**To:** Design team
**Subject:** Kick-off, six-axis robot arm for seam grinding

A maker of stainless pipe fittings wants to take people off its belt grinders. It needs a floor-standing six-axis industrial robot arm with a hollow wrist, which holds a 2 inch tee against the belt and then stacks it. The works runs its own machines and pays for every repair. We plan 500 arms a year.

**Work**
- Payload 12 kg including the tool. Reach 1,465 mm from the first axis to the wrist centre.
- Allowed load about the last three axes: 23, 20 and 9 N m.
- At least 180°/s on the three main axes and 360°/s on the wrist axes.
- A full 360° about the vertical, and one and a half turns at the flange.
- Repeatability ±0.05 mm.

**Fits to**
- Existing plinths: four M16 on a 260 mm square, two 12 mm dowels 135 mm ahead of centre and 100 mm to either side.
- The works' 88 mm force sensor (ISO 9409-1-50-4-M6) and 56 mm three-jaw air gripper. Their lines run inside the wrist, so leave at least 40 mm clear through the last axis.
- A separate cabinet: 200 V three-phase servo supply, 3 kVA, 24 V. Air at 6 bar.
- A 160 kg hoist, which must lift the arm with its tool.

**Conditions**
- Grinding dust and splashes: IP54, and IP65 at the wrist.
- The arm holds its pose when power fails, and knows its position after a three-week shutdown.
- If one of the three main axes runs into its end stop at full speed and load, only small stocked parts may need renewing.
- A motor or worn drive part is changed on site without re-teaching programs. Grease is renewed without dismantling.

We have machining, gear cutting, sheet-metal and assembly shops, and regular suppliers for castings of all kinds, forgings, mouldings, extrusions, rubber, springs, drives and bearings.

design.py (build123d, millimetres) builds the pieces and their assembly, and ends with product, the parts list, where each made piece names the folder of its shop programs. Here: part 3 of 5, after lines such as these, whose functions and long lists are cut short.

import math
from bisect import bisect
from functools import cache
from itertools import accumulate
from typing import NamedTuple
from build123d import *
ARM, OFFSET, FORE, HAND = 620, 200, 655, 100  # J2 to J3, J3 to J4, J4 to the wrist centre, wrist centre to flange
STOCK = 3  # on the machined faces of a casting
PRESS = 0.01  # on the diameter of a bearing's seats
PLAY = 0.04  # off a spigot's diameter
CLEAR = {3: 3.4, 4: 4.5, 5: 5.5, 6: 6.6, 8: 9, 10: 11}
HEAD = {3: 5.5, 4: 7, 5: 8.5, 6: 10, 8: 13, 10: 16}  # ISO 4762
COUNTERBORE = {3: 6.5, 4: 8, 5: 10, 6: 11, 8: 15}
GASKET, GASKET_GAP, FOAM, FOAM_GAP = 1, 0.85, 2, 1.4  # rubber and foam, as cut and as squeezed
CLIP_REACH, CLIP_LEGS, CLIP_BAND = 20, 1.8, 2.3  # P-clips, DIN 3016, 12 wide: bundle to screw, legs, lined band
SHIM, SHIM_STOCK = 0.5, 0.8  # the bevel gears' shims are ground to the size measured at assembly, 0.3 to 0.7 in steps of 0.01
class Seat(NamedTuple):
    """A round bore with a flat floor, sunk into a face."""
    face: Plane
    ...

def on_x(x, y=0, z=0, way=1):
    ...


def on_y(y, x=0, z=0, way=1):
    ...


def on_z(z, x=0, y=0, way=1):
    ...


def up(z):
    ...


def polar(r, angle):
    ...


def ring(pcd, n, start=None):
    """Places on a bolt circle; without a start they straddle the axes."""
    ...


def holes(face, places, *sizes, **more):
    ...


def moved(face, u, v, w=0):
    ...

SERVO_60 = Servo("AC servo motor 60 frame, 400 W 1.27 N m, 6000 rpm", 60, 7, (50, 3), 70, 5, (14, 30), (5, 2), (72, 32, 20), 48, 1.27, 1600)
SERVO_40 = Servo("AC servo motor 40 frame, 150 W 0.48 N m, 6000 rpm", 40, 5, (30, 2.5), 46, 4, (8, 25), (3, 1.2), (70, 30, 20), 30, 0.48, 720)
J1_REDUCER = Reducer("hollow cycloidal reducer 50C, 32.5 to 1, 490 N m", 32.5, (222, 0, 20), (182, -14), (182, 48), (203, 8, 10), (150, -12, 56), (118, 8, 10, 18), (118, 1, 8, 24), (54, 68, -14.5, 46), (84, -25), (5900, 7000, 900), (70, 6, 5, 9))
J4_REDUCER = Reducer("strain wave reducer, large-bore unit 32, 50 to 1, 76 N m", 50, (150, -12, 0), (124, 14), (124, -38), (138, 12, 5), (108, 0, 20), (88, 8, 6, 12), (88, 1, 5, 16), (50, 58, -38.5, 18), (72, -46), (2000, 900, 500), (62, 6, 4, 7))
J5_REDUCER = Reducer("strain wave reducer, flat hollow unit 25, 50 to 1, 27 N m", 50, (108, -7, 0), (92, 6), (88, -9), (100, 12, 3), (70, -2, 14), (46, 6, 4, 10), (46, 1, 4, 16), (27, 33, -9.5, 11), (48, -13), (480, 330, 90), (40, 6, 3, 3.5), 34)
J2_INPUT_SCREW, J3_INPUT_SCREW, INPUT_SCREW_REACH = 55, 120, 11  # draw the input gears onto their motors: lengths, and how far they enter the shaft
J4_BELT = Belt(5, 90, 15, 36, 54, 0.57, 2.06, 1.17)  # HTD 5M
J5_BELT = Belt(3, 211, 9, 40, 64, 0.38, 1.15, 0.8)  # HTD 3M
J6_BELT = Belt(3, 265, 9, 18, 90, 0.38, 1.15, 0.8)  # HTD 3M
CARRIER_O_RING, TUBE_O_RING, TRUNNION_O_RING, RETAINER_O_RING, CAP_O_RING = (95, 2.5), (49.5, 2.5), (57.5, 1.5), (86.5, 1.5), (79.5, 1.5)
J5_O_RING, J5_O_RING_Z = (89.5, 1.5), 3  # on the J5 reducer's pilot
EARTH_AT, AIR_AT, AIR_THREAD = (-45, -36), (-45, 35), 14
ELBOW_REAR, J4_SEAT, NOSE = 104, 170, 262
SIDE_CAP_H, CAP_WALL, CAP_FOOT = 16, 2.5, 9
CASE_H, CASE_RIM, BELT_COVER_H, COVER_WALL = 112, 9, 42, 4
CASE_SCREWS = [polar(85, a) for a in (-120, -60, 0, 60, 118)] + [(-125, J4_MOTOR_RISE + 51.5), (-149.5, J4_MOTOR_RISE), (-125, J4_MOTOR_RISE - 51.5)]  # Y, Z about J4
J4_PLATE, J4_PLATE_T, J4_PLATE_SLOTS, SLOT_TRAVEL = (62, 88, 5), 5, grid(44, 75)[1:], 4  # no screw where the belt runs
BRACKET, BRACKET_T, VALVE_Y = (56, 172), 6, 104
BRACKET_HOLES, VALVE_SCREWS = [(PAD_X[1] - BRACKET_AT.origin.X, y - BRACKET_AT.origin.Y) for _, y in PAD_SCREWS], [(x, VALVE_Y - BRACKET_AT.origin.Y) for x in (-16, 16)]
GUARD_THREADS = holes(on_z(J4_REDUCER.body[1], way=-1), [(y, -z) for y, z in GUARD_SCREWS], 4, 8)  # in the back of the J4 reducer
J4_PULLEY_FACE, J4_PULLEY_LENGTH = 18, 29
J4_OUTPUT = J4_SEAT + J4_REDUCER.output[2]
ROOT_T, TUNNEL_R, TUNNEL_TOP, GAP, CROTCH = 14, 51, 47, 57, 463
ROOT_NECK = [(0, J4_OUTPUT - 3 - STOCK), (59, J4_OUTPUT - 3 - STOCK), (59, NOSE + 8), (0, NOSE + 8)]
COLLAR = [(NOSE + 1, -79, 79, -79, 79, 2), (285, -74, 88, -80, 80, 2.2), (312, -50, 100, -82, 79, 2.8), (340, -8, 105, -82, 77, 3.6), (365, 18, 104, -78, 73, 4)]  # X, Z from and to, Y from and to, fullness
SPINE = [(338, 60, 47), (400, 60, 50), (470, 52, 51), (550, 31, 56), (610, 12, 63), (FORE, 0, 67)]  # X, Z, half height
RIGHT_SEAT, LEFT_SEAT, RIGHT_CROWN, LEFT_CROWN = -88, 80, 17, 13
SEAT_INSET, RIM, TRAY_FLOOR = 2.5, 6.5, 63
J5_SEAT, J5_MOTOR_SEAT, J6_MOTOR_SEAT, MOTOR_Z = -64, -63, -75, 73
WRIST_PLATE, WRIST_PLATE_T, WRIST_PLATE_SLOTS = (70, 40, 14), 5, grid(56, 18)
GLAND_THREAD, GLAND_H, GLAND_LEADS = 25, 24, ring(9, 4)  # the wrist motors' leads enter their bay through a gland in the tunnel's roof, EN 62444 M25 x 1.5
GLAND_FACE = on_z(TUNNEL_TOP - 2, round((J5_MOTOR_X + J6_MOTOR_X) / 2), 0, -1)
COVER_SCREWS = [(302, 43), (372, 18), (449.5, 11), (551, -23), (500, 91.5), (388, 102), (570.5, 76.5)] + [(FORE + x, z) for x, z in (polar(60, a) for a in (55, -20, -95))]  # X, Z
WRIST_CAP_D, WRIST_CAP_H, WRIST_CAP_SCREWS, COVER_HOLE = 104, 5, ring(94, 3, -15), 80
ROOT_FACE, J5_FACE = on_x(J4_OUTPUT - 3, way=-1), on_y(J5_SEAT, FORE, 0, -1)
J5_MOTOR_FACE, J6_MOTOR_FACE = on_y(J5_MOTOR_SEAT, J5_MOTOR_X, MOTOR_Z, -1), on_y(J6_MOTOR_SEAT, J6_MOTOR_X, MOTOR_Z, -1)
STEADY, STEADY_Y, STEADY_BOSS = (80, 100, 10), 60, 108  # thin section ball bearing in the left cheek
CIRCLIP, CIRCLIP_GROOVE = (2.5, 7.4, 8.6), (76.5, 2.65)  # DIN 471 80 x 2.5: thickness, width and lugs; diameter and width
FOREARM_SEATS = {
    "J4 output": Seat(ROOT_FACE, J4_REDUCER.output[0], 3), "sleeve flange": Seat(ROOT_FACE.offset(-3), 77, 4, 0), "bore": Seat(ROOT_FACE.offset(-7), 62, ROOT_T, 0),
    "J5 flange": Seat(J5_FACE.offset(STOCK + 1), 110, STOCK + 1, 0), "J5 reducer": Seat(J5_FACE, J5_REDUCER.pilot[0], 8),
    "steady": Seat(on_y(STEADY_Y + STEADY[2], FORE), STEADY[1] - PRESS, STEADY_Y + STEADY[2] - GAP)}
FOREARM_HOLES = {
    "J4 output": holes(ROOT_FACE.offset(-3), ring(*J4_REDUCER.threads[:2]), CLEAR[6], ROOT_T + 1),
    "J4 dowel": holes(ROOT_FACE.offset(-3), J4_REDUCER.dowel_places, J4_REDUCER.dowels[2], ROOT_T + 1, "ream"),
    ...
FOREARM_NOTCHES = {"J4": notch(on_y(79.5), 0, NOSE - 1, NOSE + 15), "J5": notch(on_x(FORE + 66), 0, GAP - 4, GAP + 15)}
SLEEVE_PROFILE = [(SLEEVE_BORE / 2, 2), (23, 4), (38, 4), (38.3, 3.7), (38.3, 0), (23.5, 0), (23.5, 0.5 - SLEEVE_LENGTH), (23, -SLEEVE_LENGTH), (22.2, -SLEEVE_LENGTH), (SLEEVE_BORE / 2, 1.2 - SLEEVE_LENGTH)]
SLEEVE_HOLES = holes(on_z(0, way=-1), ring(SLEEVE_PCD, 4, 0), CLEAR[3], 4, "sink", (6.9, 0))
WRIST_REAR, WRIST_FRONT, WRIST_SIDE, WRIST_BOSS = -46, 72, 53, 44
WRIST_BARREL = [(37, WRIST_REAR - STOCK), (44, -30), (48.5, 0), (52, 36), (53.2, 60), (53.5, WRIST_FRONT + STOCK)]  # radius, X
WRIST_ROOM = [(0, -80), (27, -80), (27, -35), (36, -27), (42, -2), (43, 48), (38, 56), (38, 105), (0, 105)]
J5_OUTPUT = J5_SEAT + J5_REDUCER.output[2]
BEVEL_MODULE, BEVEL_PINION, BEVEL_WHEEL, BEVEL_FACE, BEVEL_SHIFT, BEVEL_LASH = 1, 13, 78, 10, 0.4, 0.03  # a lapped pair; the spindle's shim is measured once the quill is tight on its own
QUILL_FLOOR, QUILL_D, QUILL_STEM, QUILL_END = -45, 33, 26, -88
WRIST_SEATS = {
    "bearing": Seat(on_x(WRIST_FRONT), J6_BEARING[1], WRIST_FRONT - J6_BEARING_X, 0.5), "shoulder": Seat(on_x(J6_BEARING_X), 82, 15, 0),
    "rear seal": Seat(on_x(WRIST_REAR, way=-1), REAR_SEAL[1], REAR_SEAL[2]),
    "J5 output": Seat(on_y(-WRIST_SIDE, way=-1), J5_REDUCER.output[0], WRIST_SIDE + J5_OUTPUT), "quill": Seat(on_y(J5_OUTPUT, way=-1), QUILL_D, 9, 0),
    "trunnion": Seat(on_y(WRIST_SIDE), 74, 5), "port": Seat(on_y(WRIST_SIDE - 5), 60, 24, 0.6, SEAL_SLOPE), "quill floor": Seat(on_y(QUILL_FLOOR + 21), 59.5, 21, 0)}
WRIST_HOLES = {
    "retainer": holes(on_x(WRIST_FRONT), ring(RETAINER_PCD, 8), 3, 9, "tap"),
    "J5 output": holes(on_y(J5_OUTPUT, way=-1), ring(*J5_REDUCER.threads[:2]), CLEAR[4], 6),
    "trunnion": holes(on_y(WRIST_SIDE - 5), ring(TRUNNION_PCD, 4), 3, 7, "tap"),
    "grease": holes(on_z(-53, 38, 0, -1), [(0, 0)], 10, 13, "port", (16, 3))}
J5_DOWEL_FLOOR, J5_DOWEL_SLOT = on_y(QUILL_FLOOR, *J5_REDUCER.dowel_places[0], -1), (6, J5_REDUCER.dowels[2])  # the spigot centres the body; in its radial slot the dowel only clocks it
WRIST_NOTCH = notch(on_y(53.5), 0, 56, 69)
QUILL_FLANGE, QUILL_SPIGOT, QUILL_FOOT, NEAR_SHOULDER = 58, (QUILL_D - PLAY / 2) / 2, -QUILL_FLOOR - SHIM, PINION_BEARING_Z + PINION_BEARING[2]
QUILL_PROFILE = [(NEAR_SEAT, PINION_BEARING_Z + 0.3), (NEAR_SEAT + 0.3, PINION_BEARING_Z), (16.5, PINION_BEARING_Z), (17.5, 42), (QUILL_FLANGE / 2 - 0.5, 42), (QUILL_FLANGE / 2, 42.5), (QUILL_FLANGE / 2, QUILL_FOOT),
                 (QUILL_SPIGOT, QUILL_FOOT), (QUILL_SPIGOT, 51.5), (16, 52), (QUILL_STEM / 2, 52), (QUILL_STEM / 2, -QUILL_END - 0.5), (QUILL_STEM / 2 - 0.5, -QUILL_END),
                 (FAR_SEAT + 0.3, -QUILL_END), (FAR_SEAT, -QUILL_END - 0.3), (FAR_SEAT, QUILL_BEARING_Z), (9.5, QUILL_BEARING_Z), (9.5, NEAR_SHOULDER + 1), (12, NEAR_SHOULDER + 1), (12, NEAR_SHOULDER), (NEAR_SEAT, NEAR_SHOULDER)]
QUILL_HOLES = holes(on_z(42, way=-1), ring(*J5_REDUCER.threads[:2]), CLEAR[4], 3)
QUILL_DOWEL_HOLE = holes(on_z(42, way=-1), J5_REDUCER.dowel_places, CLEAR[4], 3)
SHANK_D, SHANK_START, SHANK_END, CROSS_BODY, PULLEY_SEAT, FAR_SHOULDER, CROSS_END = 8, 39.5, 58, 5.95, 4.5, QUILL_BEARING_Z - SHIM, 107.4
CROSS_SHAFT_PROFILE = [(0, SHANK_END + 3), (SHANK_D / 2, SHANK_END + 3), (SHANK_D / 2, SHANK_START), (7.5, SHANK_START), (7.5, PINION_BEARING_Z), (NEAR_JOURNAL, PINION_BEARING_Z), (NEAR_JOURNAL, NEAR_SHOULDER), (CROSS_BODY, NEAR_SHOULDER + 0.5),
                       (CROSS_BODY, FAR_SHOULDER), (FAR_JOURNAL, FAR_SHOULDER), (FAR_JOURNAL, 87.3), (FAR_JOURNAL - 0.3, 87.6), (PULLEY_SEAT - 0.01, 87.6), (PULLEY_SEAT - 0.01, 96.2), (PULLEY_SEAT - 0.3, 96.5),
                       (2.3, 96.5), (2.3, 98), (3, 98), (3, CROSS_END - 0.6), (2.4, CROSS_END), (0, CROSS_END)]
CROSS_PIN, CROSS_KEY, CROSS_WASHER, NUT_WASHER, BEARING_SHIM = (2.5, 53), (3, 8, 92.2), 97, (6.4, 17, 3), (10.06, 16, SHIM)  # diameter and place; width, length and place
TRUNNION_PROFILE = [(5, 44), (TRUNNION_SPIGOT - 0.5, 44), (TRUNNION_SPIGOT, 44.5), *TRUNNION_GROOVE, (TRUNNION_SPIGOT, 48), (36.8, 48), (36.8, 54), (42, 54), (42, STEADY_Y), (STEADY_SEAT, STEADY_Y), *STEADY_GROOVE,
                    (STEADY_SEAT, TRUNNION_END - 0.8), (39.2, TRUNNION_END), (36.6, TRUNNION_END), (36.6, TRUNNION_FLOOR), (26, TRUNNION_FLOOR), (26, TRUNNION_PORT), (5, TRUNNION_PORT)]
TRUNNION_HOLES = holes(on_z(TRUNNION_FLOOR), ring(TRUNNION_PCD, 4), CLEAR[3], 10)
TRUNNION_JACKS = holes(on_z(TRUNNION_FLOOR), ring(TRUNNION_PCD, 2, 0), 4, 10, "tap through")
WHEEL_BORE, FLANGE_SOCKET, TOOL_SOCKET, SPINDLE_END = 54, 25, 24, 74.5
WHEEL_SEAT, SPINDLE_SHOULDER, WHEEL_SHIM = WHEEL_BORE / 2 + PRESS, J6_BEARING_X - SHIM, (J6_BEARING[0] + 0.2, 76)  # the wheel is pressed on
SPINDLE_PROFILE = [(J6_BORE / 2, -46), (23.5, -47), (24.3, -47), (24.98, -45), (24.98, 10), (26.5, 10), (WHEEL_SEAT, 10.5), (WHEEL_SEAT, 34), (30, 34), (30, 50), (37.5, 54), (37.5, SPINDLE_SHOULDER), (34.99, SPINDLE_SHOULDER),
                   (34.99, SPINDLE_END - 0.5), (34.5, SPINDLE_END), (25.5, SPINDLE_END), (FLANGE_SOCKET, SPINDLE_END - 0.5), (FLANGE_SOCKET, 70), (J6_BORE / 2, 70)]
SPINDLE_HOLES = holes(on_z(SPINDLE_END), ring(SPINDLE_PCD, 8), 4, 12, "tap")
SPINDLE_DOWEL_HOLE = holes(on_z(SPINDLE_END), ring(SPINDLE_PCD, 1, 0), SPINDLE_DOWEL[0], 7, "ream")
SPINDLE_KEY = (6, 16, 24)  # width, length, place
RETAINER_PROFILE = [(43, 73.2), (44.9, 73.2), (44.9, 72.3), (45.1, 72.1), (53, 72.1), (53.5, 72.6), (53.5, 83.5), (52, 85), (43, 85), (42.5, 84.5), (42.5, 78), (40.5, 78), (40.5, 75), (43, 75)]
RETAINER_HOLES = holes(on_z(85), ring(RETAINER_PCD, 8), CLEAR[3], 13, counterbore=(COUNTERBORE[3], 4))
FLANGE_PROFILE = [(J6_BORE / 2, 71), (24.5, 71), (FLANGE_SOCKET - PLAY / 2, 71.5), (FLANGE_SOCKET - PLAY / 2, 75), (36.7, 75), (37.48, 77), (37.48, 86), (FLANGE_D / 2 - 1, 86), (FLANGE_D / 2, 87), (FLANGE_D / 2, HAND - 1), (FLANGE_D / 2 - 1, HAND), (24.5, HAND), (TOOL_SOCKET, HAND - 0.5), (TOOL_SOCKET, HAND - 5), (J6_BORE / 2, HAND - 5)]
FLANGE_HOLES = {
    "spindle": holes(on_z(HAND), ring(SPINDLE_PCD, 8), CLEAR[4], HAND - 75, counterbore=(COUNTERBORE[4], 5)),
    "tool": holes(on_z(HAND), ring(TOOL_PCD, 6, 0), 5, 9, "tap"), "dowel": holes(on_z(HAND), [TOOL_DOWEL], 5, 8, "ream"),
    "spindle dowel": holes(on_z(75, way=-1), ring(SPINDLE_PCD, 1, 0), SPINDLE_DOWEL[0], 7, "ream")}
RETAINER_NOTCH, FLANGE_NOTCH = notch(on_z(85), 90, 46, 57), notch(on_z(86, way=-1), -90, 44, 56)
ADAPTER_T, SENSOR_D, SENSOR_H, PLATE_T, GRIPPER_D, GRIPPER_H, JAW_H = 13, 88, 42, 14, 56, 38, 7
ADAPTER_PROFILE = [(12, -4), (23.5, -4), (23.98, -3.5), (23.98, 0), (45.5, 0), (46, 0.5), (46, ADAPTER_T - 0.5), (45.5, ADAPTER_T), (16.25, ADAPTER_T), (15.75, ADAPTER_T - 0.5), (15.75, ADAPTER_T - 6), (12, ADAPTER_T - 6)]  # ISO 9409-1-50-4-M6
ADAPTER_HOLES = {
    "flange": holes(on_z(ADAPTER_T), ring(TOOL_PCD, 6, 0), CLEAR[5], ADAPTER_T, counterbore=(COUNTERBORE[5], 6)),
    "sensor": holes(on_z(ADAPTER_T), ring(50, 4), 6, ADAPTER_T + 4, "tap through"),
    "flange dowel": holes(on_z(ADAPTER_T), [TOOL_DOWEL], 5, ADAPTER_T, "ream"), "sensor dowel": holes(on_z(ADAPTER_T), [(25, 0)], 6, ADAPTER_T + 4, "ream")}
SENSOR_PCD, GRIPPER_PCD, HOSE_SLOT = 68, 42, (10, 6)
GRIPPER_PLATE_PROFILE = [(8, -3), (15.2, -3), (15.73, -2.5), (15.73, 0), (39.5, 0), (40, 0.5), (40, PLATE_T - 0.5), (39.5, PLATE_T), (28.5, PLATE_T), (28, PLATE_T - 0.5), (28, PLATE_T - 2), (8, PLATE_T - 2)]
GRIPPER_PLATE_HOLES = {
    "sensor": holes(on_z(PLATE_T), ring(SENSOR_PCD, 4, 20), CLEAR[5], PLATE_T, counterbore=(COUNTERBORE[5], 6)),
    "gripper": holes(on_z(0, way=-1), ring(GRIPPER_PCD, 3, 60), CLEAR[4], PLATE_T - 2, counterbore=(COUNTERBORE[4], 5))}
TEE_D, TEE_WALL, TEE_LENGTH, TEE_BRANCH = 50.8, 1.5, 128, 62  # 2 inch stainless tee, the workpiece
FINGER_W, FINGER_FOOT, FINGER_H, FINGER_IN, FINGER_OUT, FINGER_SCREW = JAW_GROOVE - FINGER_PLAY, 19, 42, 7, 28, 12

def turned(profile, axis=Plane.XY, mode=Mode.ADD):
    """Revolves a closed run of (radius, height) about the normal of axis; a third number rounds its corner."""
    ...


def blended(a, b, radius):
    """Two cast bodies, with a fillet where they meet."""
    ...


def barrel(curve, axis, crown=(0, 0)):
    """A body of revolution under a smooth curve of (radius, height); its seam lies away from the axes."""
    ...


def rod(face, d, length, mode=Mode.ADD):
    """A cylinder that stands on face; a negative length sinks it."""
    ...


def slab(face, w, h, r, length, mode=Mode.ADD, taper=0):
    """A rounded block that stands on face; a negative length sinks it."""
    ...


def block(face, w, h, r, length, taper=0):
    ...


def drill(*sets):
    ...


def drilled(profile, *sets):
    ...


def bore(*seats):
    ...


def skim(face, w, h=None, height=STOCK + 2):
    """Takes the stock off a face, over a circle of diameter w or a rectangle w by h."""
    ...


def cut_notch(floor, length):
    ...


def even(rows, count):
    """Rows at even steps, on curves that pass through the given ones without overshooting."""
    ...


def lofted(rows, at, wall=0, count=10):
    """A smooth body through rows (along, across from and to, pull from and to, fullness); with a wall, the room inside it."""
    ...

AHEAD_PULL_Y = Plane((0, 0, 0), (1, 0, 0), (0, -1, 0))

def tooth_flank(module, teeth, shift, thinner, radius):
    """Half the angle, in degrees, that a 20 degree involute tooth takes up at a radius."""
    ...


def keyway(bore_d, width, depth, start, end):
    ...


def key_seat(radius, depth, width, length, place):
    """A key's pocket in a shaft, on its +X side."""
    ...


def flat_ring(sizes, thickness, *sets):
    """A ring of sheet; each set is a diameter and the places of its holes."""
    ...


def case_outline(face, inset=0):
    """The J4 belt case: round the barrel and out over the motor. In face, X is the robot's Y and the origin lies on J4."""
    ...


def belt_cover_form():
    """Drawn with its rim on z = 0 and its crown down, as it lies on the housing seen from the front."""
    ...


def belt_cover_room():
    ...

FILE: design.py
BELT_COVER_SEAT = Seat(on_z(-BELT_COVER_H, way=-1), 48, 5, 0)
BELT_COVER_HOLES = holes(on_z(-20, way=-1), [(y, -z) for y, z in CASE_SCREWS], CLEAR[4], 20, counterbore=(9, 8))


def make_belt_cover():
    with BuildPart() as cover:
        add(belt_cover_form())
        add(belt_cover_room(), mode=Mode.SUBTRACT)
        skim(Plane.XY, 400, 300)
        bore(BELT_COVER_SEAT)
        drill(BELT_COVER_HOLES)
    return cover.part


def make_belt_cover_gasket():
    with BuildPart() as gasket:
        extrude(Face(case_outline(Plane.XY, 0.3), [case_outline(Plane.XY, CASE_RIM)]), amount=GASKET, dir=(0, 0, 1))
        drill(holes(on_z(GASKET), CASE_SCREWS, CLEAR[4], GASKET))
    return gasket.part


def motor_plate(size, thickness, servo, slots, screw):
    with BuildPart() as plate:
        with BuildSketch():
            RectangleRounded(*size)
            Circle(servo.pilot[0] / 2 + 0.15, mode=Mode.SUBTRACT)
            with Locations(*ring(servo.pcd, 4)):
                Circle(servo.screw / 2, mode=Mode.SUBTRACT)
            with Locations(*slots):
                SlotCenterToCenter(SLOT_TRAVEL, CLEAR[screw], mode=Mode.SUBTRACT)
        extrude(amount=thickness)
    return plate.part


def make_j4_motor_plate():
    return motor_plate(J4_PLATE, J4_PLATE_T, SERVO_60, J4_PLATE_SLOTS, 5)


def make_wrist_motor_plate():
    return motor_plate(WRIST_PLATE, WRIST_PLATE_T, SERVO_40, WRIST_PLATE_SLOTS, 4)


def pulley_grooves(belt, top, width):
    """The round roots of a driven pulley's grooves; a tooth points along X."""
    d, deep, _ = HTD_GROOVE[belt.pitch]
    return holes(on_z(top), ring(2 * (pulley_tip(belt) - deep) + d, belt.large), d, width)


def pulley_tip(belt):
    return belt.radius(belt.large) - belt.land


def pulley_blank(profile, belt):
    """With a rim that takes the roots as whole drilled holes."""
    return [(r + (HTD_GROOVE[belt.pitch][0] / 2 + 0.2) * (r == pulley_tip(belt)), z) for r, z in profile]


def tooth_tips(belt):
    """The tips' radius, how far their centres lie from the axis, and at what angle from the middle of their tooth."""
    d, deep, r = HTD_GROOVE[belt.pitch]
    root, centres = pulley_tip(belt) - deep + d / 2, pulley_tip(belt) - r
    return r, centres, 180 / belt.large - math.degrees(math.acos((root ** 2 + centres ** 2 - (d / 2 + r) ** 2) / (2 * root * centres)))


def cut_grooves(belt, grooves):
    """Each root runs out through a tip radius on either side into the rim."""
    (r, centres, angle), tip, step = tooth_tips(belt), pulley_tip(belt), 360 / belt.large
    root = Vector(*polar(math.hypot(*tuple(grooves.spots[0])[:2]), step / 2))
    lands = [Vector(*polar(tip, a)) for a in (angle, step - angle)]
    flanks = [root + (Vector(*polar(centres, a)) - root).normalized() * (grooves.d / 2) for a in (angle, step - angle)]
    pitch = [Edge.make_three_point_arc(polar(tip, -angle), (tip, 0), lands[0]), Edge.make_tangent_arc(lands[0], polar(1, angle + 90), flanks[0]),
             Edge.make_three_point_arc(flanks[0], root - root.normalized() * (grooves.d / 2), flanks[1]), Edge.make_tangent_arc(lands[1], polar(1, step - angle - 90), flanks[1])]
    teeth = Wire([edge.rotate(Axis.Z, k * step) for k in range(belt.large) for edge in pitch])
    extrude(up(grooves.spots[0].Z) * Face(Wire.make_circle(tip + 3), [teeth]), amount=grooves.depth, dir=(0, 0, -1), mode=Mode.SUBTRACT)


# Driven pulleys
HTD_GROOVE = {5: (3.3, 2.2, 0.55), 3: (2, 1.3, 0.3)}  # by pitch: root's diameter, depth, tips' radius
J4_PULLEY_PROFILE = [(25, 0.5), (25.5, 0), (36, 0), (36, -2.5), (36.5, -3), (38.5, -3), (38.5, J4_PULLEY_LENGTH - J4_PULLEY_FACE), (pulley_tip(J4_BELT), J4_PULLEY_LENGTH - J4_PULLEY_FACE), (pulley_tip(J4_BELT), J4_PULLEY_LENGTH), (35.5, J4_PULLEY_LENGTH), (35.5, 10), (25.5, 10), (25, 9.5)]

J4_PULLEY_HOLES = holes(on_z(10), ring(*J4_REDUCER.hub_threads[:2]), CLEAR[4], 10)
J5_PULLEY_PROFILE = [(13.5, 0.5), (14, 0), (24, 0), (24, -3.1), (24.4, -3.5), (26.5, -3.5), (26.5, 0), (pulley_tip(J5_BELT), 0), (pulley_tip(J5_BELT), 10), (14, 10), (13.5, 9.5)]
J5_PULLEY_HOLES = holes(on_z(10), ring(*J5_REDUCER.hub_threads[:2]), CLEAR[3], 10, counterbore=(COUNTERBORE[3], 5))
J6_TEETH, J6_FLANGE_R, J6_FLANGE_T, J6_FLANGE_BORE, J6_FLANGE_SCREWS, FLARE = (1.5, 11.5), 46.5, 1, 56, ring(66, 4, 0), (2.5, 0.4)  # its belt is long, so it has flanges too; the outer one is screwed on
J6_PULLEY_PROFILE = [(PULLEY_SEAT, 0.3), (PULLEY_SEAT + 0.3, 0), (7, 0), (7, J6_TEETH[0] - J6_FLANGE_T), (J6_FLANGE_R, J6_TEETH[0] - J6_FLANGE_T), (J6_FLANGE_R, J6_TEETH[0] - FLARE[1]), (J6_FLANGE_R - FLARE[0], J6_TEETH[0]),
                     *((pulley_tip(J6_BELT), z) for z in J6_TEETH), *(((J6_FLANGE_BORE - 0.1) / 2, z) for z in (J6_TEETH[1], 12.5)), (9.3, 12.5), (9, 12.2), (9, CROSS_WASHER + QUILL_END), (PULLEY_SEAT, CROSS_WASHER + QUILL_END)]
J6_FLANGE_PROFILE = [(J6_FLANGE_BORE / 2, 0.3), (J6_FLANGE_BORE / 2 + 0.3, 0), (J6_FLANGE_R - FLARE[0], 0), (J6_FLANGE_R, FLARE[1]), (J6_FLANGE_R, J6_FLANGE_T), (J6_FLANGE_BORE / 2, J6_FLANGE_T)]
J6_FLANGE_HOLES = holes(on_z(J6_FLANGE_T), J6_FLANGE_SCREWS, CLEAR[3], J6_FLANGE_T)
J6_PULLEY_HOLES = holes(on_z(12.5), ring(48, 4), 22, 12), holes(on_z(12.5), ring(44, 4, 0), CLEAR[5], 12), holes(on_z(J6_TEETH[1]), J6_FLANGE_SCREWS, 3, 8, "tap")
J4_GROOVES, J5_GROOVES, J6_GROOVES = pulley_grooves(J4_BELT, J4_PULLEY_LENGTH, J4_PULLEY_FACE), pulley_grooves(J5_BELT, 10, 10), pulley_grooves(J6_BELT, J6_TEETH[1], 10)


def make_j4_pulley():
    with BuildPart() as pulley:
        turned(pulley_blank(J4_PULLEY_PROFILE, J4_BELT))
        drill(J4_PULLEY_HOLES)
        cut_grooves(J4_BELT, J4_GROOVES)
    return pulley.part


def make_j5_pulley():
    with BuildPart() as pulley:
        turned(pulley_blank(J5_PULLEY_PROFILE, J5_BELT))
        drill(J5_PULLEY_HOLES)
        cut_grooves(J5_BELT, J5_GROOVES)
    return pulley.part


def make_j6_pulley():
    with BuildPart() as pulley:
        turned(pulley_blank(J6_PULLEY_PROFILE, J6_BELT))
        drill(*J6_PULLEY_HOLES)
        cut_grooves(J6_BELT, J6_GROOVES)
        keyway(2 * PULLEY_SEAT, CROSS_KEY[0], 1.4, 0, 11)
    return pulley.part


def make_pulley_flange():
    return drilled(J6_FLANGE_PROFILE, J6_FLANGE_HOLES)


def make_valve_bracket():
    with BuildPart() as bracket:
        with BuildSketch():
            RectangleRounded(*BRACKET, 8)
            with Locations(*BRACKET_HOLES):
                Circle(CLEAR[6] / 2, mode=Mode.SUBTRACT)
            with Locations(*VALVE_SCREWS):
                Circle(CLEAR[6] / 2, mode=Mode.SUBTRACT)
        extrude(amount=BRACKET_T)
    return bracket.part


# ---- Forearm

def cheek(y, inset, hub=0):
    """The bowed side outline at Y, so far inside the widest one; hub takes more off its wrist end."""
    rows = even(SPINE, 9)
    upper, lower = [], []
    for k, (x, z, half) in enumerate(rows):
        a, b = rows[max(k - 1, 0)], rows[min(k + 1, len(rows) - 1)]
        slope, flare = math.atan2(b[1] - a[1], b[0] - a[0]), math.asin((b[2] - a[2]) / math.dist(a[:2], b[:2]))
        half -= inset + hub * (k / (len(rows) - 1)) ** 3
        for side, way in ((upper, 1), (lower, -1)):
            turn = slope + way * (math.pi / 2 + flare)
            side.append((Vector(x + half * math.cos(turn), y, z + half * math.sin(turn)), Vector(math.sin(turn), 0, -math.cos(turn))))
    lower.reverse()
    edges = [Edge.make_spline([p for p, _ in side], [side[0][1], side[-1][1]]) for side in (upper, lower)]
    return Wire([edges[0], Edge.make_tangent_arc(*upper[-1], lower[0][0]), edges[1], Edge.make_tangent_arc(*lower[-1], upper[0][0])])


def cheeks(*levels, hub=0):
    return Solid.make_loft([cheek(y, inset, hub) for y, inset in levels], ruled=True)


def tray(floor, seat):
    """The hollow of a cheek, less the bosses of its cover's screws."""
    way = math.copysign(1, floor)
    with BuildPart() as hollow:
        add(cheeks((floor, SEAT_INSET + RIM + 3), (floor + 2.5 * way, SEAT_INSET + RIM + 0.5), (seat + 25 * way, SEAT_INSET + RIM - 0.5), hub=2))
        for x, z in COVER_SCREWS[:-3]:
            turned([(0, -1), (6, -1), (5, 60), (0, 60)], on_y(floor, x, z, way), Mode.SUBTRACT)
    return hollow.part


def collar(wall=0):
    return lofted([(x, z0, z1, -y1, -y0, n) for x, z0, z1, y0, y1, n in COLLAR], AHEAD_PULL_Y, wall, 7)


@cache
def forearm_form():
    with BuildPart() as form:
        add(blended(collar(), cheeks((RIGHT_SEAT - STOCK, SEAT_INSET + 0.1), (-GAP, 1), (0, -1), (GAP, 1), (LEFT_SEAT + STOCK, SEAT_INSET + 0.1)), 8))
        with BuildSketch(on_z(-100)):  # draft of the collar's back
            Polygon((NOSE - 5, -90), (NOSE + 4, -90), (NOSE + 2, 0), (NOSE + 4, 90), (NOSE - 5, 90), align=None)
        extrude(amount=200, mode=Mode.SUBTRACT)
        turned(ROOT_NECK, on_x(0))
    return form.part


@cache
def forearm_rooms():
    with BuildPart() as throat:
        add(collar(8))
        slab(on_x(NOSE + 12), 200, 240, 0, 45.5, Mode.INTERSECT)
        for way in (1, -1):
            rod(on_y(way * (GAP - 2), *SPINE[0][:2], way), 2 * SPINE[0][2], 40, Mode.SUBTRACT)
    with BuildPart() as fork:
        rod(on_x(J4_OUTPUT + ROOT_T + 2), 2 * TUNNEL_R, 150)
        slab(on_z(TUNNEL_TOP, 400), 200, 200, 0, 20, Mode.SUBTRACT)
        rod(on_x(150), 56, 70)
        slab(on_x(318, 0, TUNNEL_TOP - 80), 2 * TUNNEL_R + 2, 160, 24, 200)
        slab(on_z(-113, CROTCH + 150), 300, 2 * GAP, 34, 250)
        add(throat.part)
        rod(GLAND_FACE.offset(STOCK), 35, -10, Mode.SUBTRACT)
    with BuildPart() as bay:
        add(tray(-TRAY_FLOOR, RIGHT_SEAT))
        for face in (J5_MOTOR_FACE, J6_MOTOR_FACE):
            slab(face.offset(STOCK), WRIST_PLATE[0] + 4, WRIST_PLATE[1] + 22, 6, -20, Mode.SUBTRACT)
        rod(on_y(J5_SEAT - STOCK, FORE), 108, 10, Mode.SUBTRACT)
        for face in (J5_MOTOR_FACE, J6_MOTOR_FACE):
            slab(face.offset(8), 46, 43, 4, -160)
        slab(on_y(-46, 390, MOTOR_Z + 2), 130, 45, 8, 100)
        add(tray(TRAY_FLOOR, LEFT_SEAT))
        rod(on_y(GAP, FORE), STEADY_BOSS + 8, STEADY_Y + STEADY[2] + STOCK - GAP, Mode.SUBTRACT)
        rod(on_y(-50, FORE, 0, -1), 86, 30)
        rod(on_y(50, FORE), STEADY[1] - 2 * STOCK, 30)
        slab(on_y(50, GLAND_FACE.origin.X, MOTOR_Z), 50, 26, 4, 20)  # the leads' way from the gland to the motors' plugs
    return fork.part, bay.part


def make_forearm():
    with BuildPart() as forearm:
        add(forearm_form())
        add(forearm_rooms(), mode=Mode.SUBTRACT)
        skim(ROOT_FACE, 124)
        skim(on_x(J4_OUTPUT + ROOT_T), 100, height=3)
        skim(on_y(RIGHT_SEAT, 500, 20, -1), 520, 240)
        skim(on_y(LEFT_SEAT, 500, 20), 520, 240)
        skim(on_y(STEADY_Y + STEADY[2], FORE), STEADY_BOSS)
        for face in (J5_MOTOR_FACE, J6_MOTOR_FACE):
            slab(face, WRIST_PLATE[0] + SLOT_TRAVEL + 2, WRIST_PLATE[1] + 1, WRIST_PLATE[2] + 0.5, STOCK + 1, Mode.SUBTRACT)
        bore(*FOREARM_SEATS.values())
        drill(*FOREARM_HOLES.values())
        for place in FOREARM_NOTCHES.values():
            cut_notch(*place)
    return forearm.part


@cache
def cover_form(way, crown):
    """A cheek's cover with its rim on Y = 0 and its crown toward way."""
    return Solid.make_loft([cheek(way * y, SEAT_INSET + inset) for y, inset in ((-STOCK, -0.1), (crown * 0.35, 0.5), (crown * 0.72, 3), (crown, 11))])


def cover_room(way, crown):
    with BuildPart() as hollow:
        add(cheeks((-way * (STOCK + 1), SEAT_INSET + 5), (way * (crown - 8), SEAT_INSET + 6), (way * (crown - COVER_WALL), SEAT_INSET + 10.5)))
        for x, z in COVER_SCREWS:
            turned([(0, -5), (5.8, -5), (6.5, crown), (0, crown)], on_y(0, x, z, way), Mode.SUBTRACT)
    return hollow.part


def cover_holes(way, crown):
    return holes(on_y(way * crown, way=way), [(x, -way * z) for x, z in COVER_SCREWS], CLEAR[4], crown, counterbore=(9.5, crown - 7))


RIGHT_CROWN_FACE = on_y(-RIGHT_CROWN, FORE, 0, -1)
RIGHT_COVER_SEATS = {"cap": Seat(RIGHT_CROWN_FACE, COVER_HOLE, COVER_WALL + 1, 0), "O-ring": Seat(RIGHT_CROWN_FACE, COVER_HOLE + 2.2, 2.2, 0.3)}
WRIST_CAP_HOLES = holes(RIGHT_CROWN_FACE, WRIST_CAP_SCREWS, 3, COVER_WALL + 1, "tap through")


@cache
def right_cover_room():
    with BuildPart() as room:
        add(cover_room(-1, RIGHT_CROWN))
        turned([(0, 8), (COVER_HOLE / 2 - STOCK - 0.3, 8), (COVER_HOLE / 2 - STOCK + 0.2, -COVER_WALL - 1), (0, -COVER_WALL - 1)], RIGHT_CROWN_FACE)
    return room.part


def make_right_cover():
    with BuildPart() as cover:
        add(cover_form(-1, RIGHT_CROWN))
        add(right_cover_room(), mode=Mode.SUBTRACT)
        skim(on_y(0, 500, 20), 520, 240)
        bore(*RIGHT_COVER_SEATS.values())
        drill(cover_holes(-1, RIGHT_CROWN), WRIST_CAP_HOLES)
    return cover.part


LEFT_PORT = holes(on_y(LEFT_CROWN, FORE), [(0, 0)], GLAND_THREAD, LEFT_CROWN - 2, "tap through", (32, 2))  # the way to the wrist's grease inlet


def make_left_cover():
    with BuildPart() as cover:
        add(cover_form(1, LEFT_CROWN))
        add(cover_room(1, LEFT_CROWN), mode=Mode.SUBTRACT)
        turned([(0, 3), (18, 3), (18.5, LEFT_CROWN - 1), (0, LEFT_CROWN - 1)], on_y(0, FORE))  # boss of the plug
        skim(on_y(0, 500, 20, -1), 520, 240)
        drill(cover_holes(1, LEFT_CROWN), LEFT_PORT)
    return cover.part


def cover_gasket_face():
    flat = Rot(-90, 0, 0)
    with BuildSketch() as shape:
        add(Face(flat * cheek(0, SEAT_INSET + 0.2), [flat * cheek(0, SEAT_INSET + 6)]))
        with Locations(*COVER_SCREWS):
            Circle(4.3)
            Circle(CLEAR[4] / 2, mode=Mode.SUBTRACT)
    return shape.sketch


def make_cover_gasket():
    with BuildPart() as gasket:
        extrude(cover_gasket_face(), amount=GASKET, dir=(0, 0, 1))
    return gasket.part


CAP_SPIGOT = COVER_HOLE / 2 - 0.1
WRIST_CAP_OUTSIDE = [(0, -3.5), (CAP_SPIGOT - 0.5, -3.5), (CAP_SPIGOT - 0.05, -3), (CAP_SPIGOT, 0), (WRIST_CAP_D / 2, 0), (WRIST_CAP_D / 2 - 0.1, WRIST_CAP_H - 2.5), (WRIST_CAP_D / 2 - 1.4, WRIST_CAP_H - 1.4),
                     (COVER_HOLE / 2 + 2, WRIST_CAP_H - 1.4), (COVER_HOLE / 2 - 4, WRIST_CAP_H), (0, WRIST_CAP_H)]
WRIST_CAP_INSIDE = [(0, -4), (CAP_SPIGOT - 2, -4), (CAP_SPIGOT - 2.2, 1.4), (CAP_SPIGOT - 5, WRIST_CAP_H - CAP_WALL), (0, WRIST_CAP_H - CAP_WALL)]
WRIST_CAP_SINKS = holes(on_z(WRIST_CAP_H - 1.4), WRIST_CAP_SCREWS, CLEAR[3], WRIST_CAP_H, "sink", (6.9, 0))


def make_wrist_cap():
    with BuildPart() as cap:
        turned(WRIST_CAP_OUTSIDE)
        turned(WRIST_CAP_INSIDE, mode=Mode.SUBTRACT)
        drill(WRIST_CAP_SINKS)
    return cap.part


def make_j4_sleeve():
    with BuildPart() as sleeve:
        turned(SLEEVE_PROFILE)
        drill(SLEEVE_HOLES)
    return sleeve.part


# ---- Wrist

@cache
def wrist_form():
    with BuildPart() as form:
        boss = barrel([(WRIST_BOSS - 2, -WRIST_SIDE - STOCK), (WRIST_BOSS, -30), (WRIST_BOSS + 1, 0), (WRIST_BOSS, 30), (WRIST_BOSS - 2, WRIST_SIDE + STOCK)], on_y(0))
        add(blended(boss, barrel(WRIST_BARREL, on_x(0)), 5))
    return form.part


@cache
def wrist_room():
    with BuildPart() as room:
        turned(WRIST_ROOM, on_x(0))
        turned([(0, QUILL_FLOOR + 2), (28, QUILL_FLOOR + 2), (28, 90), (0, 90)], on_y(0))
    return room.part


def make_wrist_body():
    with BuildPart() as body:
        add(wrist_form())
        add(wrist_room(), mode=Mode.SUBTRACT)
        skim(on_x(WRIST_FRONT), 120)
        skim(on_x(WRIST_REAR, way=-1), 90)
        for way in (1, -1):
            skim(on_y(way * WRIST_SIDE, way=way), 92)
        bore(*WRIST_SEATS.values())
        drill(*WRIST_HOLES.values())
        with BuildSketch(J5_DOWEL_FLOOR):
            SlotOverall(*J5_DOWEL_SLOT)
        extrude(amount=QUILL_FLOOR - J5_OUTPUT, mode=Mode.SUBTRACT)
        cut_notch(*WRIST_NOTCH)
    return body.part


def make_quill():
    return drilled(QUILL_PROFILE, QUILL_HOLES, QUILL_DOWEL_HOLE)


def make_quill_shim():
    """Sets how deep the bevel pinion stands in its wheel."""
    return flat_ring((QUILL_D + 0.4, QUILL_FLANGE), SHIM, (CLEAR[4], ring(*J5_REDUCER.threads[:2]) + J5_REDUCER.dowel_places))


def make_wheel_shim():
    """Sets the bevel gears' backlash."""
    return flat_ring(WHEEL_SHIM, SHIM)


CROSS_PIN_HOLE = holes(on_x(CROSS_BODY, 0, CROSS_PIN[1]), [(0, 0)], CROSS_PIN[0], 2 * CROSS_BODY)


def make_cross_shaft():
    with BuildPart() as shaft:
        turned(CROSS_SHAFT_PROFILE)
        key_seat(PULLEY_SEAT, 1.8, *CROSS_KEY)
        drill(CROSS_PIN_HOLE)
    return shaft.part


def make_trunnion():
    return drilled(TRUNNION_PROFILE, TRUNNION_HOLES, TRUNNION_JACKS)


def make_j6_spindle():
    with BuildPart() as spindle:
        turned(SPINDLE_PROFILE)
        key_seat(WHEEL_BORE / 2, 2.5, *SPINDLE_KEY)
        drill(SPINDLE_HOLES, SPINDLE_DOWEL_HOLE)
    return spindle.part


def make_bearing_retainer():
    with BuildPart() as retainer:
        turned(RETAINER_PROFILE)
        drill(RETAINER_HOLES)
        cut_notch(*RETAINER_NOTCH)
    return retainer.part


def make_tool_flange():
    with BuildPart() as flange:
        turned(FLANGE_PROFILE)
        drill(*FLANGE_HOLES.values())
        cut_notch(*FLANGE_NOTCH)
    return flange.part


# ---- Tool

def make_tool_adapter():
    with BuildPart() as adapter:
        turned(ADAPTER_PROFILE)
        slab(on_z(HOSE_SLOT[1]), HOSE_SLOT[0], 100, 0, -ADAPTER_T, Mode.SUBTRACT)
        drill(*ADAPTER_HOLES.values())
    return adapter.part


def make_gripper_plate():
    return drilled(GRIPPER_PLATE_PROFILE, *GRIPPER_PLATE_HOLES.values())


FINGER_HOLES = holes(on_z(FINGER_FOOT), [(FINGER_SCREW, 0)], CLEAR[4], FINGER_FOOT)
FINGER_GRIP = TEE_D / 2 - TEE_WALL


def make_finger():
    """Opens inside the workpiece's bore, whose end stands on its foot."""
    with BuildPart() as finger:
        slab(on_z(0, (FINGER_IN + FINGER_OUT) / 2), FINGER_OUT - FINGER_IN, FINGER_W, 0, FINGER_FOOT)
        with BuildSketch():
            Circle(FINGER_GRIP)
            with Locations((FINGER_GRIP, 0)):
                Rectangle(14, FINGER_W, mode=Mode.INTERSECT)
        extrude(amount=FINGER_H)
        drill(FINGER_HOLES)
    return finger.part


# ---- Bought parts

def hex_socket(face, across, depth):
    with BuildSketch(face) as hexagon:
        RegularPolygon(across / 2, 6, major_radius=False)
    extrude(hexagon.sketch, amount=-depth, mode=Mode.SUBTRACT)


@cache
def make_screw(standard, d, length):
    r, tip = d / 2, min(0.12 * d, 0.6)
    shank = [(0, -length), (r - tip, -length), (r, tip - length)]
    if standard == "ISO10642":
        head, top = [(r, -0.62 * d), (1.12 * d, 0)], 0
    else:
        head, top = [(r, 0), (HEAD[d] / 2, 0), (HEAD[d] / 2, 0.9 * d), (0.45 * HEAD[d], d)], d
    with BuildPart() as screw:
        turned([*shank, *head, (0, top)])
        hex_socket(on_z(top), {3: 2.5, 4: 3, 5: 4, 6: 5, 8: 6, 10: 8}[d] * (1 if top else 0.8), 0.55 * d)
    return screw.part


def make_set_screw(d, length):
    with BuildPart() as screw:
        rod(Plane.XY, d, -length)
        hex_socket(Plane.XY, d / 2, 0.4 * length)
    return screw.part


def make_lock_nut():
    with BuildPart() as nut:
        with BuildSketch():
            RegularPolygon(5, 6, major_radius=False)
        extrude(amount=7)
        turned([(3, 0), (4.98, 0), (6, 0.8), (6, 4.4), (4.98, 5.2), (4.7, 5.2), (4.7, 6.3), (4, 7), (3, 7)], mode=Mode.INTERSECT)
    return nut.part


def make_grease_plug():
    with BuildPart() as plug:
        turned([(0, -8), (4.5, -8), (5, -7.5), (5, 0), (7, 0), (7, 3), (0, 3)])
        hex_socket(on_z(3), 5, 5)
    return plug.part


def make_ring(bore_d, d, length):
    with BuildPart() as part:
        turned([(bore_d / 2, 0), (d / 2, 0), (d / 2, length), (bore_d / 2, length)])
    return part.part


def make_spring_pin(d, length):
    with BuildPart() as pin:
        turned([(d / 2 - 0.5, 0), (d / 2 - 0.25, 0), (d / 2, 0.5), (d / 2, length - 0.5), (d / 2 - 0.25, length), (d / 2 - 0.5, length)])
        slab(on_z(0, 0, d / 2), 0.3, d, 0, length, Mode.SUBTRACT)
    return pin.part


def make_circlip():
    (thick, wide, lugs), inner, gap = CIRCLIP, CIRCLIP_GROOVE[0] / 2, 9.3
    with BuildPart() as circlip:
        with BuildSketch():
            with Locations((0, 0.2 * wide)):
                Circle(inner + 0.8 * wide)
            with Locations((0, -inner)):
                Rectangle(gap + 12, 2 * lugs + 2)
            Circle(inner + lugs, mode=Mode.INTERSECT)
            Circle(inner, mode=Mode.SUBTRACT)
            with Locations((0, -inner)):
                Rectangle(gap, 3 * lugs, mode=Mode.SUBTRACT)
            with Locations(*[polar(inner + lugs - 3, a) for a in (-80, -100)]):
                Circle(1.5, mode=Mode.SUBTRACT)
        extrude(amount=thick)
    return circlip.part


def make_p_clip(d):
    with BuildPart() as clip:
        loop = on_y(-7.2, 0, d / 2 + CLIP_BAND)
        slab(on_z(0, CLIP_REACH / 2 + 1), CLIP_REACH + 10, 12, 4.8, CLIP_LEGS)
        rod(loop, d + 2 * CLIP_BAND - 0.2, 14.4)
        rod(loop, d, 14.4, Mode.SUBTRACT)
        rod(on_z(0, CLIP_REACH), 5.3, CLIP_LEGS, Mode.SUBTRACT)
    return clip.part


def hexagon(face, across, height):
    with BuildSketch(face) as shape:
        RegularPolygon(across / 2, 6, major_radius=False)
    extrude(shape.sketch, amount=height)


def make_air_inlet():
    with BuildPart() as union:
        hexagon(Plane.XY, 17, 5)
        turned([(0, -23), (5, -23), (5, -20), (AIR_THREAD / 2, -20), (AIR_THREAD / 2, 0), (6, 0), (6, 10), (5, 10), (5, 13), (0, 13)])
        rod(on_z(-23), 6.2, 36, Mode.SUBTRACT)
    return union.part


def make_air_inlet_nut():
    with BuildPart() as nut:
        hexagon(Plane.XY, 17, 4)
        rod(Plane.XY, AIR_THREAD, 4, Mode.SUBTRACT)
    return nut.part


def make_key(width, height, length):
    with BuildPart() as key:
        with BuildSketch(on_x(0)):
            SlotOverall(length, width, rotation=90)
        extrude(amount=height)
    return key.part


def make_o_ring(bore_d, cord):
    with BuildPart() as o_ring:
        Torus((bore_d + cord) / 2, cord / 2)
    return o_ring.part


def make_lip_seal(d, outer, width):
    """Its rubber skin is 0.3 over its seat."""
    r, big = d / 2, outer / 2 + 0.15
    with BuildPart() as seal:
        turned([(r + 0.6, 0), (big, 0), (big, width), (big - 1.3, width), (big - 1.3, 1.5), (r + 2, 1.5), (r + 2, width - 1), (r + 0.6, width - 1), (r - 0.15, width - 2), (r + 0.6, width - 3.5)])
    return seal.part


def make_v_ring():
    """Stretched onto the J4 sleeve; its lip presses on the guard, at z = 0."""
    with BuildPart() as seal:
        turned([(23, 2.8), (27.8, -0.3), (28.5, 0.4), (25, 3.2), (28.5, 3.2), (26.5, 7), (23, 7)])
    return seal.part


def bearing_ring(d, outer, width, inner):
    """One ring of a bearing; the rolling elements are a ridge on the inner ring."""
    p, h, c, gap = (d + outer) / 4, (outer - d) / 8, width / 2, 0.1
    side, back, edge = (p - gap, d / 2, d / 2 + 0.3) if inner else (p + gap, outer / 2, outer / 2 - 0.3)
    with BuildPart() as part:
        turned([(back, 0.3), (edge, 0), (side, 0), (side, c - h), (side + h, c), (side, c + h), (side, width), (edge, width), (back, width - 0.3)])
    return part.part


def servo_shell(s, start, length):
    """The fluted square barrel of a servo."""
    with BuildSketch(on_z(start)) as shape:
        Rectangle(s.frame, s.frame)
        Circle(s.pcd / 2 + s.screw / 2, mode=Mode.INTERSECT)
        with Locations(*ring(s.pcd, 4)):
            Circle(HEAD[s.screw] / 2 + 0.02 * s.frame, mode=Mode.SUBTRACT)
    extrude(shape.sketch, amount=-length)

def servo_rotor_profile(s, gap=0):
    (stator, brake, encoder), shaft, f = s.lengths, s.shaft[0] / 2, s.frame
    steps = [(shaft + 1.5, s.pilot[1] + (10 if f > 100 else 0.5), -s.flange - 6), (0.26 * f, -s.flange - 6, 8 - stator), (shaft, 8 - stator, -stator - 0.4 * brake), (0.33 * f, -stator - 0.4 * brake, -stator - 0.55 * brake),
             (0.6 * shaft, -stator - 0.55 * brake, -stator - brake - 0.4 * encoder), (0.33 * s.encoder_d, -stator - brake - 0.4 * encoder, -stator - brake - 0.55 * encoder)]
    points = [(0, steps[0][1])]
    for k, (r, top, bottom) in enumerate(steps):
        grow = gap if k % 2 else -gap * bool(k)
        points += [(r + gap, top + grow), (r + gap, bottom - (gap if k % 2 else -gap))]
    return points + [(0, points[-1][1])]


def servo_plugs(s):
    """The mouths of the keyed plugs for power and brake, and for the encoder."""
    (stator, brake, encoder), side = s.lengths, s.frame / 2
    if s.frame < 50:
        return [on_z(-sum(s.lengths) - 6, x, 0, -1) for x in (-6, 6)]
    if s.frame < 70:
        return [on_z(16 - stator, 0, -side - 5.5), on_z(-stator - brake - 3, -7, -side - 5)]
    return [on_y(-side * 1.4, 0, side / 4 - stator, -1), on_y(-s.encoder_d / 2 - side * 0.4, 0, -stator - brake - encoder / 2, -1)]


def servo_plug(s, which):
    face = servo_plugs(s)[which]
    if s.frame > 70:
        rod(face, s.frame / (5 + 2 * which), -s.frame / 4)
    else:
        slab(moved(face, 0, (5 * which + 1) * (s.frame > 50)), s.frame / 4.5, 13 + 9 * which * (s.frame > 50), 2, 1 - s.frame / 4.5)


def angled_plug_outlet(s, which):
    """Where the lead leaves an angled plug that stands on z = 0."""
    d = s.frame / (5 + 2 * which)
    return on_x(1.6 * d, 0, 0.9 * d)


def make_angled_plug(s, which):
    d, outlet = s.frame / (5 + 2 * which), angled_plug_outlet(s, which)
    with BuildPart() as plug:
        turned([(0, 0), (d / 2 + 1, 0), (d / 2 + 1, 0.4 * d), (d / 2 - 1, 0.4 * d), (d / 2 - 1, 1.45 * d, 3), (0, 1.45 * d)])
        turned([(0, 0), (0.3 * d, 0), (0.4 * d, -3), (0.4 * d, -12), (0.35 * d, -12), (0.35 * d, -1.6 * d), (0, -1.6 * d)], outlet)
    return plug.part


def make_servo_case(s):
    with BuildPart() as case:
        with BuildSketch():
            Rectangle(s.frame, s.frame)
            Circle(s.pcd / 2 + HEAD[s.screw] / 2 + 1, mode=Mode.INTERSECT)
            with Locations(*ring(s.pcd, 4)):
                Circle(CLEAR[s.screw] / 2, mode=Mode.SUBTRACT)
        extrude(amount=-s.flange)
        servo_shell(s, -s.flange, s.lengths[0] - s.flange)
        r, h = (s.pilot[0] - PLAY) / 2, s.pilot[1]
        groove = [(r, h / 2 - 1), (r - 1.2, h / 2 - 1), (r - 1.2, h / 2 + 1), (r, h / 2 + 1)] if s.frame > 70 else []
        turned([(0, 0), (r, 0), *groove, (r, h), (0, h)])
        if s.frame > 50:
            servo_plug(s, 0)
        turned(servo_rotor_profile(s, 0.3), mode=Mode.SUBTRACT)
    return case.part


def make_servo_brake(s):
    with BuildPart() as brake:
        rod(on_z(-s.lengths[0]), s.frame - 3, -1.5)
        servo_shell(s, -s.lengths[0] - 1.5, s.lengths[1] - 1.5)
        turned(servo_rotor_profile(s, 0.3), mode=Mode.SUBTRACT)
    return brake.part


def make_servo_encoder(s):
    r, start, end = s.encoder_d / 2, -sum(s.lengths[:2]), -sum(s.lengths)
    with BuildPart() as encoder:
        turned([(0, start), (r, start), (r, end + 3), (r - 3, end), (0, end)])
        for which in (1,) if s.frame > 50 else (0, 1):
            servo_plug(s, which)
        turned(servo_rotor_profile(s, 0.3), mode=Mode.SUBTRACT)
    return encoder.part


def make_servo_rotor(s):
    d, length = s.shaft
    with BuildPart() as rotor:
        turned(servo_rotor_profile(s))
        turned([(0, 0), (d / 2 - 0.005, 0), (d / 2 - 0.005, length - 0.5), (d / 2 - 0.5, length), (0, length)])
        start = servo_rotor_profile(s)[0][1] + 2
        slab(on_z(start, d / 2), 2 * s.key[1], s.key[0] - 0.02, 0, length - 2 - start)
        if s.end_thread:
            rod(on_z(length), s.end_thread[0], -s.end_thread[1], Mode.SUBTRACT)
    return rotor.part


def reducer_input_profile(r, gap=0):
    (bore_d, d, start, end), (hub_d, hub_end) = r.shaft, r.hub
    hub, shaft, inner = (hub_d - PLAY) / 2 + gap, d / 2 + gap, 0 if gap else bore_d / 2
    cam = [(shaft, end - 9 - gap), (shaft + 2, end - 9 - gap), (shaft + 2, end - 4 + gap), (shaft, end - 4 + gap)]  # crank or wave generator of a hollow unit; no teeth are drawn
    tip = [*cam, (shaft, end + gap)] if bore_d else [(shaft, end + gap - 1), (shaft - 1, end + gap)]
    return [(inner, hub_end), (hub, hub_end), (hub, start + gap), (shaft, start + gap), *tip, (inner, end + gap)]


def reducer_output_profile(r, gap=0):
    d, start, end = r.output
    rim, high = (d - PLAY) / 2 + gap, 3 if d < 100 else 4
    rows = [start + 10, min(r.body[1], end) - 10] if r.flange[1] == 0 else [(start + r.pilot[1]) / 2 + 0.5]
    return [(0, start - gap), (rim, start - gap), *(p for z in rows for p in ((rim, z - high), (rim + high, z), (rim, z + high))), (rim, end - 0.5), (rim - 0.5, end), (0, end)]


def reducer_o_ring(r):
    return r.pilot[0] - 4, 2.5


def make_reducer_case(r):
    d, low, high = r.flange
    pilot, way = (r.pilot[0] - PLAY) / 2, math.copysign(1, r.pilot[1])
    groove = [(pilot, -4.3), (pilot - 1.98, -4.3), (pilot - 1.98, -7.7), (pilot, -7.7)] if way < 0 else []
    if r is J5_REDUCER:
        groove = [(pilot - u, J5_O_RING_Z + v) for u, v in ((0, -1), (1.2, -1), (1.2, 1), (0, 1))]
    with BuildPart() as case:
        rod(on_z(low), d, high - low)
        turned([(0, 0), (pilot, 0), *groove, (pilot, r.pilot[1] - way), (pilot - 1, r.pilot[1]), (0, r.pilot[1])])
        rod(Plane.XY, r.body[0], r.body[1])
        turned(reducer_output_profile(r, 0.3), mode=Mode.SUBTRACT)
        turned(reducer_input_profile(r, 0.3), mode=Mode.SUBTRACT)
        drill(holes(on_z(high), ring(*r.bolts[:2]), CLEAR[r.bolts[2]], high - low))
        if r is J4_REDUCER:
            drill(GUARD_THREADS)
    return case.part


def make_reducer_output(r):
    with BuildPart() as output:
        turned(reducer_output_profile(r))
        turned(reducer_input_profile(r, 0.3), mode=Mode.SUBTRACT)
        if r.shaft[0]:
            rod(Plane.XY, r.mouth or r.shaft[0], r.output[2], Mode.SUBTRACT)
        if r is J1_REDUCER:
            turned([(CARRIER_O_RING[0] / 2 + u, r.output[2] - v) for u, v in ((-0.4, 0), (-0.4, 2), (3, 2), (3, 0))], mode=Mode.SUBTRACT)
        drill(holes(on_z(r.output[2]), ring(*r.threads[:2]), *r.threads[2:]), holes(on_z(r.output[2]), r.dowel_places, r.dowels[2], r.dowels[3] / 2))
    return output.part


def make_reducer_input(r):
    with BuildPart() as shaft:
        turned(reducer_input_profile(r))
        drill(holes(on_z(r.hub[1], way=-1), ring(*r.hub_threads[:2]), *r.hub_threads[2:]))
    return shaft.part


def make_input_gear(r, servo, apart, screw):
    """Sold with its reducer; it is keyed and bolted to the shaft of a motor whose face lies so far apart from the reducer's."""
    floor = servo.shaft[1] - apart
    with BuildPart() as gear:
        turned(reducer_input_profile(r))
        bore(Seat(on_z(r.hub[1], way=-1), servo.shaft[0], floor - r.hub[1]))
        keyway(servo.shaft[0], servo.key[0], servo.key[1] + 0.3, r.hub[1], floor)
        drill(holes(on_z(r.shaft[3]), [(0, 0)], CLEAR[6], r.shaft[3] - floor, counterbore=(COUNTERBORE[6], r.shaft[3] - floor - screw + INPUT_SCREW_REACH)))
    return gear.part


def make_dowel(d, length):
    with BuildPart() as dowel:
        rod(Plane.XY, d, length)
        chamfer(dowel.edges().filter_by(GeomType.CIRCLE), d / 10)
    return dowel.part


def make_diamond_pin(d, length):
    """Pressed in with X toward the joint's axis: the spigot centres the link, and the two lands only clock it"""
    land, waist, head = d / 16, 0.35 * d, d - PLAY / 2
    with BuildPart() as pin:
        add(make_dowel(d, length))
        with BuildSketch(on_z(length / 2)):
            Circle(d)
            Polygon((waist, 0), (land, d / 2), (-land, d / 2), (-waist, 0), (-land, -d / 2), (land, -d / 2), align=None, mode=Mode.SUBTRACT)
        extrude(amount=length / 2, mode=Mode.SUBTRACT)
        with BuildSketch(on_z(length / 2)):
            Circle(d)
            Circle(head / 2, mode=Mode.SUBTRACT)
        extrude(amount=length / 2, mode=Mode.SUBTRACT)
    return pin.part


def belt_path(belt, s, h):
    """The point s along the pitch line and h outside it; the large pulley lies at the origin, the small one on X."""
    r1, r2, c = belt.radius(belt.small), belt.radius(belt.large), belt.centres
    a = math.acos((r2 - r1) / c)
    run, s = c * math.sin(a), s % (belt.pitch * belt.teeth)
    for x, r, start, wrap in ((0, r2, a, 2 * (math.pi - a)), (c, r1, -a, 2 * a)):
        t, straight = start + min(s / r, wrap), max(s - r * wrap, 0)
        if straight <= run + 1e-6:
            return x + (r + h) * math.cos(t) - straight * math.sin(t), (r + h) * math.sin(t) + straight * math.cos(t)
        s -= r * wrap + run


def belt_phase(belt, angle):
    """Where the first tooth lies, and the angle of a groove of the small pulley, when a tooth of the large one points at angle."""
    r1, r2, c = belt.radius(belt.small), belt.radius(belt.large), belt.centres
    a = math.acos((r2 - r1) / c)
    first = (r2 * (math.radians(angle) - a) + belt.pitch / 2) % belt.pitch
    return first, math.degrees((first - 2 * r2 * (math.pi - a) - c * math.sin(a)) % belt.pitch / r1 - a)


def make_belt(belt, first):
    tooth = [(-0.3, 0), (-0.15, 0.95), (0.15, 0.95), (0.3, 0)]
    inside = [(*belt_path(belt, first + (k + u) * belt.pitch, -belt.land - v * belt.tooth), -belt.width / 2) for k in range(belt.teeth) for u, v in tooth]
    r1, r2, c = belt.radius(belt.small) + belt.back, belt.radius(belt.large) + belt.back, belt.centres
    u, v = polar(1, math.degrees(math.acos((r2 - r1) / c)))
    with BuildPart() as part:
        with BuildLine(on_z(-belt.width / 2)) as back:
            ThreePointArc((r2 * u, r2 * v), (-r2, 0), (r2 * u, -r2 * v))
            Line((r2 * u, -r2 * v), (c + r1 * u, -r1 * v))
            ThreePointArc((c + r1 * u, -r1 * v), (c + r1, 0), (c + r1 * u, r1 * v))
            Line((c + r1 * u, r1 * v), (r2 * u, r2 * v))
        extrude(Face(back.wire(), [Wire.make_polygon(inside)]), amount=belt.width, dir=(0, 0, 1), clean=False)
    return part.part


def pulley_hub(servo):
    """Diameter and length of a motor pulley's hub, and its set screw's thread and length."""
    return (32, 7, 4, 6) if servo.frame > 50 else (20, 8, 3, 4)


def make_motor_pulley(belt, servo):
    """Flanged; z = 0 is the belt's middle, and the hub looks down. A groove and the keyway lie on X."""
    tip, half, (hub_d, hub, screw, _) = belt.radius(belt.small) - belt.land, belt.width / 2 + 0.5, pulley_hub(servo)
    groove = [(tip, -0.33), (tip - 1.08 * belt.tooth, -0.2), (tip - 1.08 * belt.tooth, 0.2), (tip, 0.33)]
    with BuildPart() as pulley:
        with BuildSketch(on_z(-half)):
            Polygon(*[polar(r, (k + u) * 360 / belt.small) for k in range(belt.small) for r, u in groove], align=None)
        extrude(amount=2 * half)
        rod(on_z(half), 2 * tip + 5, 1)
        rod(on_z(-half), 2 * tip + 5, -1)
        rod(on_z(-half - 1), hub_d, -hub)
        rod(on_z(-30), servo.shaft[0], 60, Mode.SUBTRACT)
        keyway(servo.shaft[0], servo.key[0], servo.key[1] + 0.15, -30, 30)
        rod(on_x(0, 0, -half - 1 - hub / 2), screw, hub_d, Mode.SUBTRACT)
    return pulley.part


def bevel_gear(teeth, mate, shift, phase, hub):
    """A straight bevel gear with its apex at the origin; hub is the outline from the teeth's heel round to their toe."""
    cone, m = math.atan2(teeth, mate), BEVEL_MODULE
    reach, virtual = m * math.hypot(teeth, mate) / 2, teeth / math.cos(cone)
    toe = 1 - BEVEL_FACE / reach

    def heel(h):
        return reach * math.sin(cone) + h * math.cos(cone), reach * math.cos(cone) - h * math.sin(cone)

    flank = [(heel(h), tooth_flank(m, virtual, shift, BEVEL_LASH / 2, m * virtual / 2 + h) / math.cos(cone)) for h in (m * (shift + f) for f in (-1.4, -0.3, 0.4, 1))]
    corners = [Vector(*polar(r, way * a), z) for way in (-1, 1) for (r, z), a in flank[::-way]]
    along = Vector(math.sin(cone), 0, math.cos(cone))
    tooth = Solid.make_loft([Wire.make_polygon([p * (k * reach / p.dot(along)) for p in corners]) for k in (toe + 0.003, 0.99)], ruled=True)
    r, z = heel(m * (shift - 1.25))
    with BuildPart() as gear:
        turned([(r * toe, z * toe), (r, z), *hub])
        add([tooth.rotate(Axis.Z, 360 * (k + phase) / teeth) for k in range(teeth)], clean=False)
    return gear.part


def make_bevel_pinion():
    shank = SHANK_D / 2 + PRESS
    with BuildPart() as pinion:
        add(bevel_gear(BEVEL_PINION, BEVEL_WHEEL, BEVEL_SHIFT, 0, [(5.6, SHANK_START), (shank, SHANK_START), (shank, SHANK_END - 0.5), (shank - 0.5, SHANK_END), (0, SHANK_END), (0, 29.2)]), clean=False)
        add(Solid.make_cylinder(CROSS_PIN[0] / 2, 20, on_x(-10, 0, CROSS_PIN[1])), mode=Mode.SUBTRACT, clean=False)
    return pinion.part


def make_bevel_wheel():
    with BuildPart() as wheel:
        add(bevel_gear(BEVEL_WHEEL, BEVEL_PINION, -BEVEL_SHIFT, 0.5, [(38.5, 13), (35, 14), (35, 34), (WHEEL_BORE / 2, 34), (WHEEL_BORE / 2, 7)]), clean=False)
        add(block(on_z(12, WHEEL_BORE / 2), 5.4, SPINDLE_KEY[0], 0, 23), mode=Mode.SUBTRACT, clean=False)
    return wheel.part
